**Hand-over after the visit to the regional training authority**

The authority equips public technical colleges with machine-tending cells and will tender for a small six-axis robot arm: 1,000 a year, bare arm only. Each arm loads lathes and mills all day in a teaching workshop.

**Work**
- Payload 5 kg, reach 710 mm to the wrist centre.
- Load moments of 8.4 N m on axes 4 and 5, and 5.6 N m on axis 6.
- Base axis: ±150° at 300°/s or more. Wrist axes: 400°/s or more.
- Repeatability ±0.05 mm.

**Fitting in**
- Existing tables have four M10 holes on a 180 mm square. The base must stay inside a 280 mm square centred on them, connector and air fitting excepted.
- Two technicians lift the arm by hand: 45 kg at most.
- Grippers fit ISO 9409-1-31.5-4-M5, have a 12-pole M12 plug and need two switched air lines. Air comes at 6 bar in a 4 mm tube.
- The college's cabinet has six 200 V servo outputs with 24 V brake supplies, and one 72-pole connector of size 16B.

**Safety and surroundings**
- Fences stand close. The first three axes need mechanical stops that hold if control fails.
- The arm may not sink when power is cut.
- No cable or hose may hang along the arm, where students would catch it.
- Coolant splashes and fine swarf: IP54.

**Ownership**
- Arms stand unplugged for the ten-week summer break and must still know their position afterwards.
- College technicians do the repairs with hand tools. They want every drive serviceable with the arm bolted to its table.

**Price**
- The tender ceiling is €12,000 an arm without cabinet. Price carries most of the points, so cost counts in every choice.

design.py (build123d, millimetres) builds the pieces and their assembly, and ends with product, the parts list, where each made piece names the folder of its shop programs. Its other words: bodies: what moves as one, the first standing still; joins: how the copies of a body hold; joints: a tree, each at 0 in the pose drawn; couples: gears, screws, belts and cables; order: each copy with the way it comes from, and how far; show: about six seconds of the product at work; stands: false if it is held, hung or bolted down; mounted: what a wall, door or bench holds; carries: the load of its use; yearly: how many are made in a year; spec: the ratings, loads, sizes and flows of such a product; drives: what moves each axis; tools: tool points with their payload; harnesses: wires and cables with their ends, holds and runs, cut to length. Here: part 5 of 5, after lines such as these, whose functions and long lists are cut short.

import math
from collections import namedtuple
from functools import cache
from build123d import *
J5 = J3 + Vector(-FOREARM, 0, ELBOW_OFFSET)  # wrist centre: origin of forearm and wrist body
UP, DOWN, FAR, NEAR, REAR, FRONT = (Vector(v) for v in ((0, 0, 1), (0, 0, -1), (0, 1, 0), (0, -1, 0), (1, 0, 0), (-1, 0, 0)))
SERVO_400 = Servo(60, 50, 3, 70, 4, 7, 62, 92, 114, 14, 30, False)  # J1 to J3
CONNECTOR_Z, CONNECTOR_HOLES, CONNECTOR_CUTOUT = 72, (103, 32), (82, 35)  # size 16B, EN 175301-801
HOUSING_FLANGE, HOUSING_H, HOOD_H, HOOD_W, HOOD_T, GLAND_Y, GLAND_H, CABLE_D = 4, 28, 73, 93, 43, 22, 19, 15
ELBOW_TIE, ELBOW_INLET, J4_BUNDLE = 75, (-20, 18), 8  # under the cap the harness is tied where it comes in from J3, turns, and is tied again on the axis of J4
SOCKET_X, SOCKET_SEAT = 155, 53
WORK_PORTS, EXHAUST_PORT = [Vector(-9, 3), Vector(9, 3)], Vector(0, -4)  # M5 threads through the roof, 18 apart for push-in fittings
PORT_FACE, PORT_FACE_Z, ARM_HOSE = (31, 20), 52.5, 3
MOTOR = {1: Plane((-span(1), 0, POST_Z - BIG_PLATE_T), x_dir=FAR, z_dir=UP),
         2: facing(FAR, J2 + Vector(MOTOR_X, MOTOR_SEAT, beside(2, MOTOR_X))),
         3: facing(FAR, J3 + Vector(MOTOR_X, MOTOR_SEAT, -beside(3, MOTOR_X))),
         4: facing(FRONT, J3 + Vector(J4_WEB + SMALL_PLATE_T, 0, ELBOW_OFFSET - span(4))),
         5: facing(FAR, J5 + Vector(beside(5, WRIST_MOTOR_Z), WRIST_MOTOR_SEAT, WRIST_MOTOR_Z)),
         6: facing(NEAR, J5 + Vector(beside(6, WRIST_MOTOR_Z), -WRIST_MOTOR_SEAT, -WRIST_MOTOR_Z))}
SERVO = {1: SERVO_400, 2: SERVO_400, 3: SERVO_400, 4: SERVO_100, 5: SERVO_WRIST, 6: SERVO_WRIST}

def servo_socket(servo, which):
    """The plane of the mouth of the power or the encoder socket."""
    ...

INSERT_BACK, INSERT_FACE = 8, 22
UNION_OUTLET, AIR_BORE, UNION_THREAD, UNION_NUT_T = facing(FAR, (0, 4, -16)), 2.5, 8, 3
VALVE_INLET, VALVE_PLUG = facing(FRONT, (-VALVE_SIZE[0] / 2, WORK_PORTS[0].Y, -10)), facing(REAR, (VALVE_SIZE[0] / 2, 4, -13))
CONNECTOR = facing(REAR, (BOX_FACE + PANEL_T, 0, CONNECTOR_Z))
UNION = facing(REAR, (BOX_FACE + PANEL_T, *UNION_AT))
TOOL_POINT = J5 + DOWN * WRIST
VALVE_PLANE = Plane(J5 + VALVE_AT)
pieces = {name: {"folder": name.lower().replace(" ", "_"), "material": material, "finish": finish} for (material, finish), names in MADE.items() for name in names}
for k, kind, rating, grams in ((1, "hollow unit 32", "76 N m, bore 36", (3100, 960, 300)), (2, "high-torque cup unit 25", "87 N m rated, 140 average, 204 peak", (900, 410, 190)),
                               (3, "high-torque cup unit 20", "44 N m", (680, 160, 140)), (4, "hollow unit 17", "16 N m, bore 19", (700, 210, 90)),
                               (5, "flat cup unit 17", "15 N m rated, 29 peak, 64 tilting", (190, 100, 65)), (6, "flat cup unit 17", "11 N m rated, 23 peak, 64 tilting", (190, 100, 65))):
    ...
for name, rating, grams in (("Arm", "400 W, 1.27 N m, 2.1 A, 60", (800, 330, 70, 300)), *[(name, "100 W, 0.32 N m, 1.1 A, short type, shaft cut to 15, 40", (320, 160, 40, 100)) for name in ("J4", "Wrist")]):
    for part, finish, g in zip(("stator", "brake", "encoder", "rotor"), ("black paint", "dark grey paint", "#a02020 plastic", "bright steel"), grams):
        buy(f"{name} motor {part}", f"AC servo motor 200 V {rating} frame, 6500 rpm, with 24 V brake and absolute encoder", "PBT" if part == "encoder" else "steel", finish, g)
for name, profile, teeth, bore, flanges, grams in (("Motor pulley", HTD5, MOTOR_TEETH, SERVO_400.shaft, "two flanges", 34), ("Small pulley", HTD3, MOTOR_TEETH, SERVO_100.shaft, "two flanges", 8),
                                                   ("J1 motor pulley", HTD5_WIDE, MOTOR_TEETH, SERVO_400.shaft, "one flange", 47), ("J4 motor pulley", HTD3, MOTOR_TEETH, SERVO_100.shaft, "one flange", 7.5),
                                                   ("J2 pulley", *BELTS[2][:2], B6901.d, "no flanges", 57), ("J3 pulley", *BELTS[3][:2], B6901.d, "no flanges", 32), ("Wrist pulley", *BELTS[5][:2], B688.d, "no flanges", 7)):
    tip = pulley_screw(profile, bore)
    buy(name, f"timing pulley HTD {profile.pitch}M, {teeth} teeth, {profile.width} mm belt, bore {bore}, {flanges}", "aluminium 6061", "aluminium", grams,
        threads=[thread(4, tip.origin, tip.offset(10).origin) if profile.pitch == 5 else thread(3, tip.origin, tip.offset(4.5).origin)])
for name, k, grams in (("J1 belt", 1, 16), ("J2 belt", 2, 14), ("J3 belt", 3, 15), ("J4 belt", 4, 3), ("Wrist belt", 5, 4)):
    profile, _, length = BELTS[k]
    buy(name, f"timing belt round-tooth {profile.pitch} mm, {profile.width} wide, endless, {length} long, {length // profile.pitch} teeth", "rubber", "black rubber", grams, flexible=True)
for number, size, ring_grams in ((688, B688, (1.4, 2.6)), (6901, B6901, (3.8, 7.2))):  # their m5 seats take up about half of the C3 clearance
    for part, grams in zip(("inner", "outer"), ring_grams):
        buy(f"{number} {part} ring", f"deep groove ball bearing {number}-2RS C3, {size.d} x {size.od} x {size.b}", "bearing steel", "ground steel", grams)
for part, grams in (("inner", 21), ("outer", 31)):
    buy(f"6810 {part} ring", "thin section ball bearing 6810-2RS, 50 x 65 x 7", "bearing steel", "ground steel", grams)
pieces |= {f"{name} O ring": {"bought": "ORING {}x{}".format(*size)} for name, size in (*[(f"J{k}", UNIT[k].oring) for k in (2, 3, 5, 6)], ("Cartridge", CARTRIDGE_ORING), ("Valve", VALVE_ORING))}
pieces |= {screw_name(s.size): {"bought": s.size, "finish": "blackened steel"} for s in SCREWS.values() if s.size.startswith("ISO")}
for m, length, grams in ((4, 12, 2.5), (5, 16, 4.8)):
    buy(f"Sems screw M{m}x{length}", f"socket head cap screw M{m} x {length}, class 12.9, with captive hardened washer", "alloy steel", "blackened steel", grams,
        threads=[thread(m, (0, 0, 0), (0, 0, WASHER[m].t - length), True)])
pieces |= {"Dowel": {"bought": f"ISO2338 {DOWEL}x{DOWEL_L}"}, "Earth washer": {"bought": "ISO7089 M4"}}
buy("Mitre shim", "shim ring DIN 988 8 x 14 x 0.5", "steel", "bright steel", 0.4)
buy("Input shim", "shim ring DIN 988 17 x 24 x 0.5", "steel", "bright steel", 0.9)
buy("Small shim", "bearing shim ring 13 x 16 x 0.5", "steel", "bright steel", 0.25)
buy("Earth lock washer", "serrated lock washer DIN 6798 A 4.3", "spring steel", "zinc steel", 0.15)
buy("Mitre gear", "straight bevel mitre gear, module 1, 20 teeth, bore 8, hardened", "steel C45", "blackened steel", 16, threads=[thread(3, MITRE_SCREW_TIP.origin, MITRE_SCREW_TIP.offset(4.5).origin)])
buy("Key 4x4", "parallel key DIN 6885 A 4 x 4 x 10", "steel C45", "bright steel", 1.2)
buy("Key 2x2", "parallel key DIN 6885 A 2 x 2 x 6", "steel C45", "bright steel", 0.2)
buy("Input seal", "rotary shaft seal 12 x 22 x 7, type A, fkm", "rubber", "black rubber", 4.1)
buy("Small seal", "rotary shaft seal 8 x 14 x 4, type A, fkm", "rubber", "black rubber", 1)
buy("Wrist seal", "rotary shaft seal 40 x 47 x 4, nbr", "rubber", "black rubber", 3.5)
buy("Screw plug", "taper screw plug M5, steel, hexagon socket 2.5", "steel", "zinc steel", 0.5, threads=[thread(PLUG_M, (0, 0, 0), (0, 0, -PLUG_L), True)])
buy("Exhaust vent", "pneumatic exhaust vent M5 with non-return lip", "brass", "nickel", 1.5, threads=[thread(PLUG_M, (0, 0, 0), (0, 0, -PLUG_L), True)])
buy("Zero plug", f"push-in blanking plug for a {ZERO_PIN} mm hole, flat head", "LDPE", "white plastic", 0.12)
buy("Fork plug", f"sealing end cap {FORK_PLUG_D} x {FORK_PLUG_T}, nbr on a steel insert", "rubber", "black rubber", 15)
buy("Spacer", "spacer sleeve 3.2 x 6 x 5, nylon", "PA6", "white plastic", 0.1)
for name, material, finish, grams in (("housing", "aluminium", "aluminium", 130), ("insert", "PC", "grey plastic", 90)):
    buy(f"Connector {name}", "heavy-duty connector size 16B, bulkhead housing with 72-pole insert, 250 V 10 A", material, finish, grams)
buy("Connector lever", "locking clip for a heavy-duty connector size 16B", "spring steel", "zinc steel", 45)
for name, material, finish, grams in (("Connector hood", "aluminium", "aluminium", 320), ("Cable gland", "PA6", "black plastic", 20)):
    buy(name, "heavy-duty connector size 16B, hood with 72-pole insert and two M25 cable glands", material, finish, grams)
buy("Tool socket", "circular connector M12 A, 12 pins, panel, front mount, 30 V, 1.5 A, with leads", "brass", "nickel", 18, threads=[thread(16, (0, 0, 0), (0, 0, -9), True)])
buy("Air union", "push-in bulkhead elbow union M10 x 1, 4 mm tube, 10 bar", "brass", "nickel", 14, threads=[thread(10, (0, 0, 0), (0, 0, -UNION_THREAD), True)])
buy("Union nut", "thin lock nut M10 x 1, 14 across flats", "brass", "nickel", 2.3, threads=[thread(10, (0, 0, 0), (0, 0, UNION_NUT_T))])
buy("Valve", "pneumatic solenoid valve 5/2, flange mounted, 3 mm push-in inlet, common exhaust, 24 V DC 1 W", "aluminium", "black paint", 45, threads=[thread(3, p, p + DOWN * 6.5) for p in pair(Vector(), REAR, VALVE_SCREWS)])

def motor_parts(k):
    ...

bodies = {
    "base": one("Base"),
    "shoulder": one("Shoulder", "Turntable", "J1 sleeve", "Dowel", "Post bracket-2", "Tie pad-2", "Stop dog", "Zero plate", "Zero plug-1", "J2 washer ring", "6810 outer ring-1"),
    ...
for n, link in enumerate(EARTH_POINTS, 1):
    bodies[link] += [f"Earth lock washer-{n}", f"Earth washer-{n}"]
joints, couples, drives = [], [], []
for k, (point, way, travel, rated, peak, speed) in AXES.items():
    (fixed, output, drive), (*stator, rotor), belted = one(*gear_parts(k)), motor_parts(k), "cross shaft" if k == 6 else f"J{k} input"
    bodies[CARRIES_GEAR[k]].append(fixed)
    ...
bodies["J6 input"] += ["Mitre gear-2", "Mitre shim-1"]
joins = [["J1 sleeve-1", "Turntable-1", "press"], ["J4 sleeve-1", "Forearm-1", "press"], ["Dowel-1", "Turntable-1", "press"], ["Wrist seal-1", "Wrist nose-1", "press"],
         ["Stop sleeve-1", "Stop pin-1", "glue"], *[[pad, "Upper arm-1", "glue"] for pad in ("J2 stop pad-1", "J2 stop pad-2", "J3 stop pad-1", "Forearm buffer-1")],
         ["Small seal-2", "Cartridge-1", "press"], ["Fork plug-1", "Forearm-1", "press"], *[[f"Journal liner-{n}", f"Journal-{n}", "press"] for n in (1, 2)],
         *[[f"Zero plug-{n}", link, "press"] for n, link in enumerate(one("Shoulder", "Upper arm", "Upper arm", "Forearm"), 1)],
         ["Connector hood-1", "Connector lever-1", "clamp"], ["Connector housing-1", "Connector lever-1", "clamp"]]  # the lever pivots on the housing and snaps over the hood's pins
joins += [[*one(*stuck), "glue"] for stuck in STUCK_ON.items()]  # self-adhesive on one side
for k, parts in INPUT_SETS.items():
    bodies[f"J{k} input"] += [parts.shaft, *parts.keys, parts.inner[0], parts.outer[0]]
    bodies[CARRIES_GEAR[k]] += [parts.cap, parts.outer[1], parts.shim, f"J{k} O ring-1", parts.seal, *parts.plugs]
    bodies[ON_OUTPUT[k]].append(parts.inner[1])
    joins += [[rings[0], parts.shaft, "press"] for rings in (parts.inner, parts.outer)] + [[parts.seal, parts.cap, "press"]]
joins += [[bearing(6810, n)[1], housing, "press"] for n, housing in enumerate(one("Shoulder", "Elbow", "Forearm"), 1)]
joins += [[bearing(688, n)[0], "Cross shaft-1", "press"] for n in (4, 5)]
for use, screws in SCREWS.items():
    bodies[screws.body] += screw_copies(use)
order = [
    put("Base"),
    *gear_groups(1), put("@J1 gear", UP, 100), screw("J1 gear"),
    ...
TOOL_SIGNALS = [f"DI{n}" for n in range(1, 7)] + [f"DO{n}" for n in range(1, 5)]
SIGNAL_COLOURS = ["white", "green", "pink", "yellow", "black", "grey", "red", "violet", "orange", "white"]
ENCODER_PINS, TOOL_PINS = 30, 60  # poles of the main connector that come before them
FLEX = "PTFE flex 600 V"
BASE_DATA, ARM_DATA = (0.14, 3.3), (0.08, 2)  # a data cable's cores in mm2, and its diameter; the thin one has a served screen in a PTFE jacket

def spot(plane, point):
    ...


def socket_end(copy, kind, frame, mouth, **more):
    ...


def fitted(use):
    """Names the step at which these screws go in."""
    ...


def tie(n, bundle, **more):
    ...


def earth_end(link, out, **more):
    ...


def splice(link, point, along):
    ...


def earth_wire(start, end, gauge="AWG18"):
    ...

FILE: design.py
def motor_ends(k, **more):
    _, brake, encoder, _ = motor_parts(k)
    return {f"m{k}": socket_end(brake, "Micro-Fit 2x3", MOTOR[k], servo_socket(SERVO[k], "power"), keyed="by its length and label", **more),
            f"e{k}": socket_end(encoder, "JST GH 7", MOTOR[k], servo_socket(SERVO[k], "encoder"), keyed="by its length and label", **more)}


def pin_to_pin(leads, start, end):
    """A lead is net, wire and amps. Each end is a plug and the number of its pins before these."""
    return [[net, *[f"{plug}.{before + pin}" for plug, before in (start, end)], wire, load] for pin, (net, wire, load) in enumerate(leads, 1)]


def motor_leads(k):
    """Phases and brake of one axis; a motor's sixth pin is its earth."""
    gauge, amps = ("AWG22", 2.1) if SERVO[k] is SERVO_400 else ("AWG24", 1.1)
    phases = [(f"{phase}{k}", f"{gauge} {FLEX} {colour}", amps) for phase, colour in zip("UVW", ("red", "white", "black"))]
    return phases + [(f"BRAKE{k}+", f"AWG26 {FLEX} yellow", 0.3), (f"BRAKE{k}-", f"AWG26 {FLEX} blue", 0.3)]


def encoder_leads(k):
    return [(f"ENC{k}_5V", f"AWG26 {FLEX} red", 0.1), (f"ENC{k}_0V", f"AWG26 {FLEX} black", 0.1)]


def encoder_cable(k, start, end, mm2, d):
    """One screened data pair; its pins follow those of the encoder's supply."""
    cores = [(f"SD{k}+", "blue", 0.02), (f"SD{k}-", "violet", 0.02), (f"SCREEN{k}", "drain", 0)]
    return {"kind": f"2x{mm2} screened twisted torsion robot cable", "d": d, "from": start[0], "to": end[0],
            "cores": [[net, str(start[1] + pin), str(end[1] + pin), colour, load] for pin, (net, colour, load) in enumerate(cores, 3)]}


def hose(start, end, d, bore):
    return {"kind": f"PU hose {d}x{bore}", "d": d, "from": start, "to": end}


TOOL_WIRES = [("0V", f"AWG26 {FLEX} blue", 0.75), *[(net, f"AWG26 {FLEX} {colour}", 0.1) for net, colour in zip(TOOL_SIGNALS, SIGNAL_COLOURS)], ("+24V", f"AWG26 {FLEX} brown", 0.75)]
BATTERY_WIRES = [("VBAT", f"AWG28 {FLEX} orange", 0.001), ("BAT0V", f"AWG28 {FLEX} grey", 0.001)]
PAIRS_Z = 534
PAIRS = {"power": ("Micro-Fit 2x8", -34, -98), "encoders": ("DF11 2x11", -6, -96), "tool": ("DF11 2x6", 16, -98), "air": ("fitting", -24, -84)}
PAIR_TAILS = {"power": 75, "encoders": 67, "tool": 75, "air": 75}


def pair_ends(out, other):
    return {name: {"by": kind, "body": "upper arm", "at": [x, y, PAIRS_Z], "out": list(out), "row": list(REAR), "mates": f"{other}.{name}"} for name, (kind, x, y) in PAIRS.items()}


IN_TRAY = fitted("upper arm earth")
base_ends = {
    "main": {"on": "Connector housing-1", "drawn": "Connector insert-1", "by": "heavy-duty 73", "amps": 10, "at": spot(CONNECTOR, (0, 0, INSERT_BACK)), "out": list(FRONT)},  # 73 is the insert's earth contact
    "battery": {"board": "Battery board-1", "ref": "J1"},
    "air in": socket_end("Air union-1", "fitting", UNION, UNION_OUTLET),
    "base splice": splice("base", (84, 28, 76), FAR),
    "base earth": earth_end("base", UP),
    "shoulder earth": earth_end("shoulder", FAR),
    "arm splice": splice("upper arm", (14, -86, 496), UP),
    "arm earth": earth_end("upper arm", DOWN, after=IN_TRAY),
    **motor_ends(1), **motor_ends(2, after=IN_TRAY), **motor_ends(3, after=IN_TRAY), **pair_ends(DOWN, "Arm"),
}
arm_ends = {
    **pair_ends(UP, "Base"), **motor_ends(4), **motor_ends(5), **motor_ends(6),
    "elbow splice": splice("elbow", (54, 12, 732), FAR),
    "elbow earth": earth_end("elbow", DOWN),
    "forearm splice": splice("forearm", (-214, -18, 757), REAR),
    "forearm earth": earth_end("forearm", DOWN),
    "signals": {"board": "Signal board-1", "ref": "J1", "keyed": "by its length"},
    "air out": socket_end("Valve-1", "fitting", VALVE_PLANE, VALVE_INLET),
}
base_wires = [*[earth_wire("base splice.1", end) for end in ("main.73", "base earth.1", "shoulder earth.1", "arm splice.1")],
              *[earth_wire("arm splice.1", end) for end in ("arm earth.1", "power.16")], *pin_to_pin(TOOL_WIRES, ("main", TOOL_PINS), ("tool", 0))]
arm_wires = [*[earth_wire("elbow splice.1", end) for end in ("power.16", "elbow earth.1", "forearm splice.1")], earth_wire("forearm splice.1", "forearm earth.1"), *pin_to_pin(TOOL_WIRES, ("tool", 0), ("signals", 0))]
base_cables, arm_cables = [hose("air in", "air", 4, AIR_BORE)], [hose("air", "air out", ARM_HOSE, 2)]
for k, link in enumerate(("base", "arm", "arm", "elbow", "forearm", "forearm"), 1):
    sources = ("main", 5 * k - 5), ("main", ENCODER_PINS + 5 * k - 5), ("battery", 2 * k - 2)
    pairs = ("power", 5 * k - 20), ("encoders", 7 * k - 28), ("encoders", 7 * k - 23)
    sockets = (f"m{k}", 0), (f"e{k}", 0), (f"e{k}", 5)
    legs = [(base_wires, base_cables, BASE_DATA, sources, sockets)] if k < 4 else [(base_wires, base_cables, BASE_DATA, sources, pairs), (arm_wires, arm_cables, ARM_DATA, pairs, sockets)]
    for wires, cables, size, starts, ends in legs:
        power, data, backup = zip(starts, ends)
        wires += pin_to_pin(motor_leads(k), *power) + pin_to_pin(encoder_leads(k), *data) + pin_to_pin(BATTERY_WIRES, *backup)
        cables.append(encoder_cable(k, *data, *size))
    wires.append(earth_wire(f"{link} splice.1", f"m{k}.6", "AWG22"))


def cabinet_cable(name, n, kind, amps, length, points, end):
    gland = CONNECTOR.from_local_coords(((2 * n - 3) * GLAND_Y, 0, HOUSING_H + HOOD_H + GLAND_H))
    return {"name": name,
            "ends": {"hood": {"on": "Connector hood-1", "drawn": f"Cable gland-{n}", "by": "heavy-duty 36", "amps": 10, "at": list(gland), "out": list(REAR)},
                     "cabinet": {"by": "open", "at": [*end, CONNECTOR_Z], "out": list(FAR)}},
            "runs": [["hood", length, *[[*p, CONNECTOR_Z] for p in points], "cabinet"]],
            "cables": [{"kind": kind, "d": CABLE_D, "from": "hood", "to": "cabinet", "amps": amps}]}

harnesses = [
    # Tied and earthed on the open turntable; its tail is led through shoulder and journal as these go on.
    {"name": "Base", "after": "@connector plate", "ends": base_ends, "wires": base_wires, "cables": base_cables,
     "holds": {"base": tie(1, 15), "shoulder": tie(2, 14), "arm low": tie(3, 14, after=IN_TRAY)},
     "runs": [
         ["main", 70, "base"],
         ["base", 47, [80, 8, 70], "base splice", 48, [100, 40, 68], "base earth"],
         ["battery", 146, [80, -24, 124], [66, -36, 103], [86, -26, 82], [88, -6, 68], "base"],  # long enough to lift the lid away
         ["air in", 75, [100, -32, 62], [86, -12, 66], "base"],
         ["base", 150, [20, 18, 46], [-25, 40, 23], "m1"],
         ["base", 145, [20, 14, 46], [-28, 35, 16], "e1"],
         {"via": ["base", 330, [14, 0, 76], [0, 0, 140], [0, 3, 255], "shoulder"], "cover": "braid"},
         {"via": ["shoulder", 245, [-10, 2, 356], [-27, -35, 370], [-29, -72, 374], [-22, -94, 404], "arm low"], "cover": "braid"},
         ["shoulder", 120, [-10, 20, 332], [-28, 26, 312], [-46, 26, 275], "shoulder earth"],
         ["arm low", 37, "arm splice", 32, "arm earth"],
         ["arm low", 95, [0, -74, 494], [13, -48, 497], "m2"],
         ["arm low", 100, [0, -78, 499], [14, -54, 508], "e2"],
         ["arm low", 145, [4, -78, 520], [16, -52, 556], "m3"],
         ["arm low", 150, [2, -82, 530], [14, -58, 568], "e3"],
         *[["arm low", length, name] for name, length in PAIR_TAILS.items()],
     ]},
    {"name": "Arm", "after": fitted("signal board"), "ends": arm_ends, "wires": arm_wires, "cables": arm_cables,
     "holds": {"arm high": tie(4, 10), "elbow": tie(5, 10), "J4": tie(6, J4_BUNDLE), "forearm": tie(7, J4_BUNDLE)},
     "runs": [
         *[[name, length, "arm high"] for name, length in PAIR_TAILS.items()],
         {"via": ["arm high", 245, [-26, -94, 684], [-34, -72, 715], [-24, -40, 724], [10, -22, 732], "elbow"], "cover": "braid"},
         ["elbow", 41, [57, -10, 731], "elbow splice", 48, [44, 28, 737], "elbow earth"],
         ["elbow", 95, [60, -10, 720], [56, 14, 704], "m4"],
         ["elbow", 85, [62, -6, 724], [56, 18, 714], "e4"],
         ["elbow", 53, [62, -10, 744], "J4"],
         ["J4", 286, [-70, 0, 755], [-135, 0, 755], "forearm"],
         ["forearm", 60, [-247, -8, 757], [-238, -17, 757], "forearm splice", 80, [-194, -28, 746], [-190, -40, 739], [-188, -46, 746], "forearm earth"],
         ["forearm", 70, [-246, -3, 762], [-238, -9, 771], [-218, -16, 776], "m5"],
         ["forearm", 90, [-251, -12, 757], [-238, -26, 760], [-222, -37, 771], "e5"],
         ["forearm", 75, [-246, 1, 747], [-238, 9, 739], [-218, 16, 734], "m6"],
         ["forearm", 90, [-252, 12, 753], [-238, 26, 750], [-222, 37, 739], "e6"],
         ["forearm", 120, [-246, -8, 750], [-236, -17, 746], [-208, -28, 740], [-194, -46, 732], "signals"],
         ["forearm", 85, [-248, 6, 764], [-238, 14, 774], "air out"],
     ]},
    {"name": "Tool socket", "after": "Tool socket-1",
     "ends": {"board": {"board": "Signal board-1", "ref": "J2", "keyed": "by its length"},
              "socket": {"on": "Tool socket-1", "by": "lead", "at": list(J5 + Vector(SOCKET_X, 0, SOCKET_SEAT - 12)), "out": list(DOWN), "row": list(FAR), "pitch": 0.9}},
     "runs": [["socket", 125, [-204, -14, 778], [-178, -28, 754], [-172, -38, 736], [-176, -47, 724], "board"]],
     "wires": [[net.replace("+24V", "+24V_TOOL"), f"board.{pin}", f"socket.{pin % 12 + 1}", size, load] for pin, (net, size, load) in enumerate(TOOL_WIRES, 1)]},
    {"name": "Valve", "after": "Tool socket-1",
     "ends": {"board": {"board": "Signal board-1", "ref": "J3"}, "valve": socket_end("Valve-1", "JST PH 2", VALVE_PLANE, VALVE_PLUG)},
     "runs": [{"via": ["valve", 135, [-142, 12, 784], [-146, -10, 774], [-152, -26, 756], [-157, -35, 738], [-156, -44, 724], "board"], "cover": "twisted"}],
     "wires": [["+24V_TOOL", "board.1", "valve.1", "AWG26 red", 0.05], [TOOL_SIGNALS[-1], "board.2", "valve.2", "AWG26 black", 0.05]]},
    cabinet_cable("Signal cable", 1, "36x0.25 screened twisted cable", 0.75, 159, [(279, -36), (308, -62), (324, -97)], (327, -130)),
    cabinet_cable("Power cable", 2, "37x0.5 screened cable", 2.1, 224, [(286, 16), (317, 2), (345, -32), (357, -74)], (358, -130)),
]

PICK = {"J2": -42, "J3": 4, "J5": 38}  # the three add up to zero, so the tool stays upright
product = {
    "name": "Six-axis industrial robot arm, 5 kg, 710 mm",
    "yearly": 1000,
    "pieces": pieces,
    "bodies": bodies,
    "joins": joins,
    "joints": joints,
    "couples": couples,
    "drives": drives,
    "tools": [{"on": "Tool flange-1", "at": list(TOOL_POINT), "payload_kg": 5}],
    "harnesses": harnesses,
    "order": order,
    "show": [
        {"move": {"J1": 55, "J6": 90, **PICK}, "seconds": 1.2},
        {"move": {"J2": -10, "J3": 10, "J5": 0}, "seconds": 0.7},
        {"move": {"J1": -30, "J2": -25, "J3": 45, "J4": 90, "J5": 130, "J6": -90}, "seconds": 1.2},
        {"move": {"J4": -100, "J5": 60, "J6": 170}, "seconds": 1.1},
        {"move": {"J1": -115, "J4": 0, "J6": 0, **PICK}, "seconds": 1.3},
        {"move": {"J1": 0, "J2": 0, "J3": 0, "J5": 0}, "seconds": 1.2},
    ],
    "carries": [{"on": ["Tool flange-1"], "newtons": 49}],
    "stands": False,
    "mounted": ["Base-1"],
    "spec": {"grams": 40000, "mates": [["Tool flange-1", "PCD 31.5"]],
             "loads": [{"joint": joint, "newton_metres": moment} for joint, moment in (("J4", 8.4), ("J5", 8.4), ("J6", 5.6))],
             "flows": [{"of": "air", "bar": 6, "in": spot(UNION, (0, 0, 9)), "out": spot(VALVE_PLANE, WORK_PORTS[0] + UP * 2), "bore": 2}]},
}
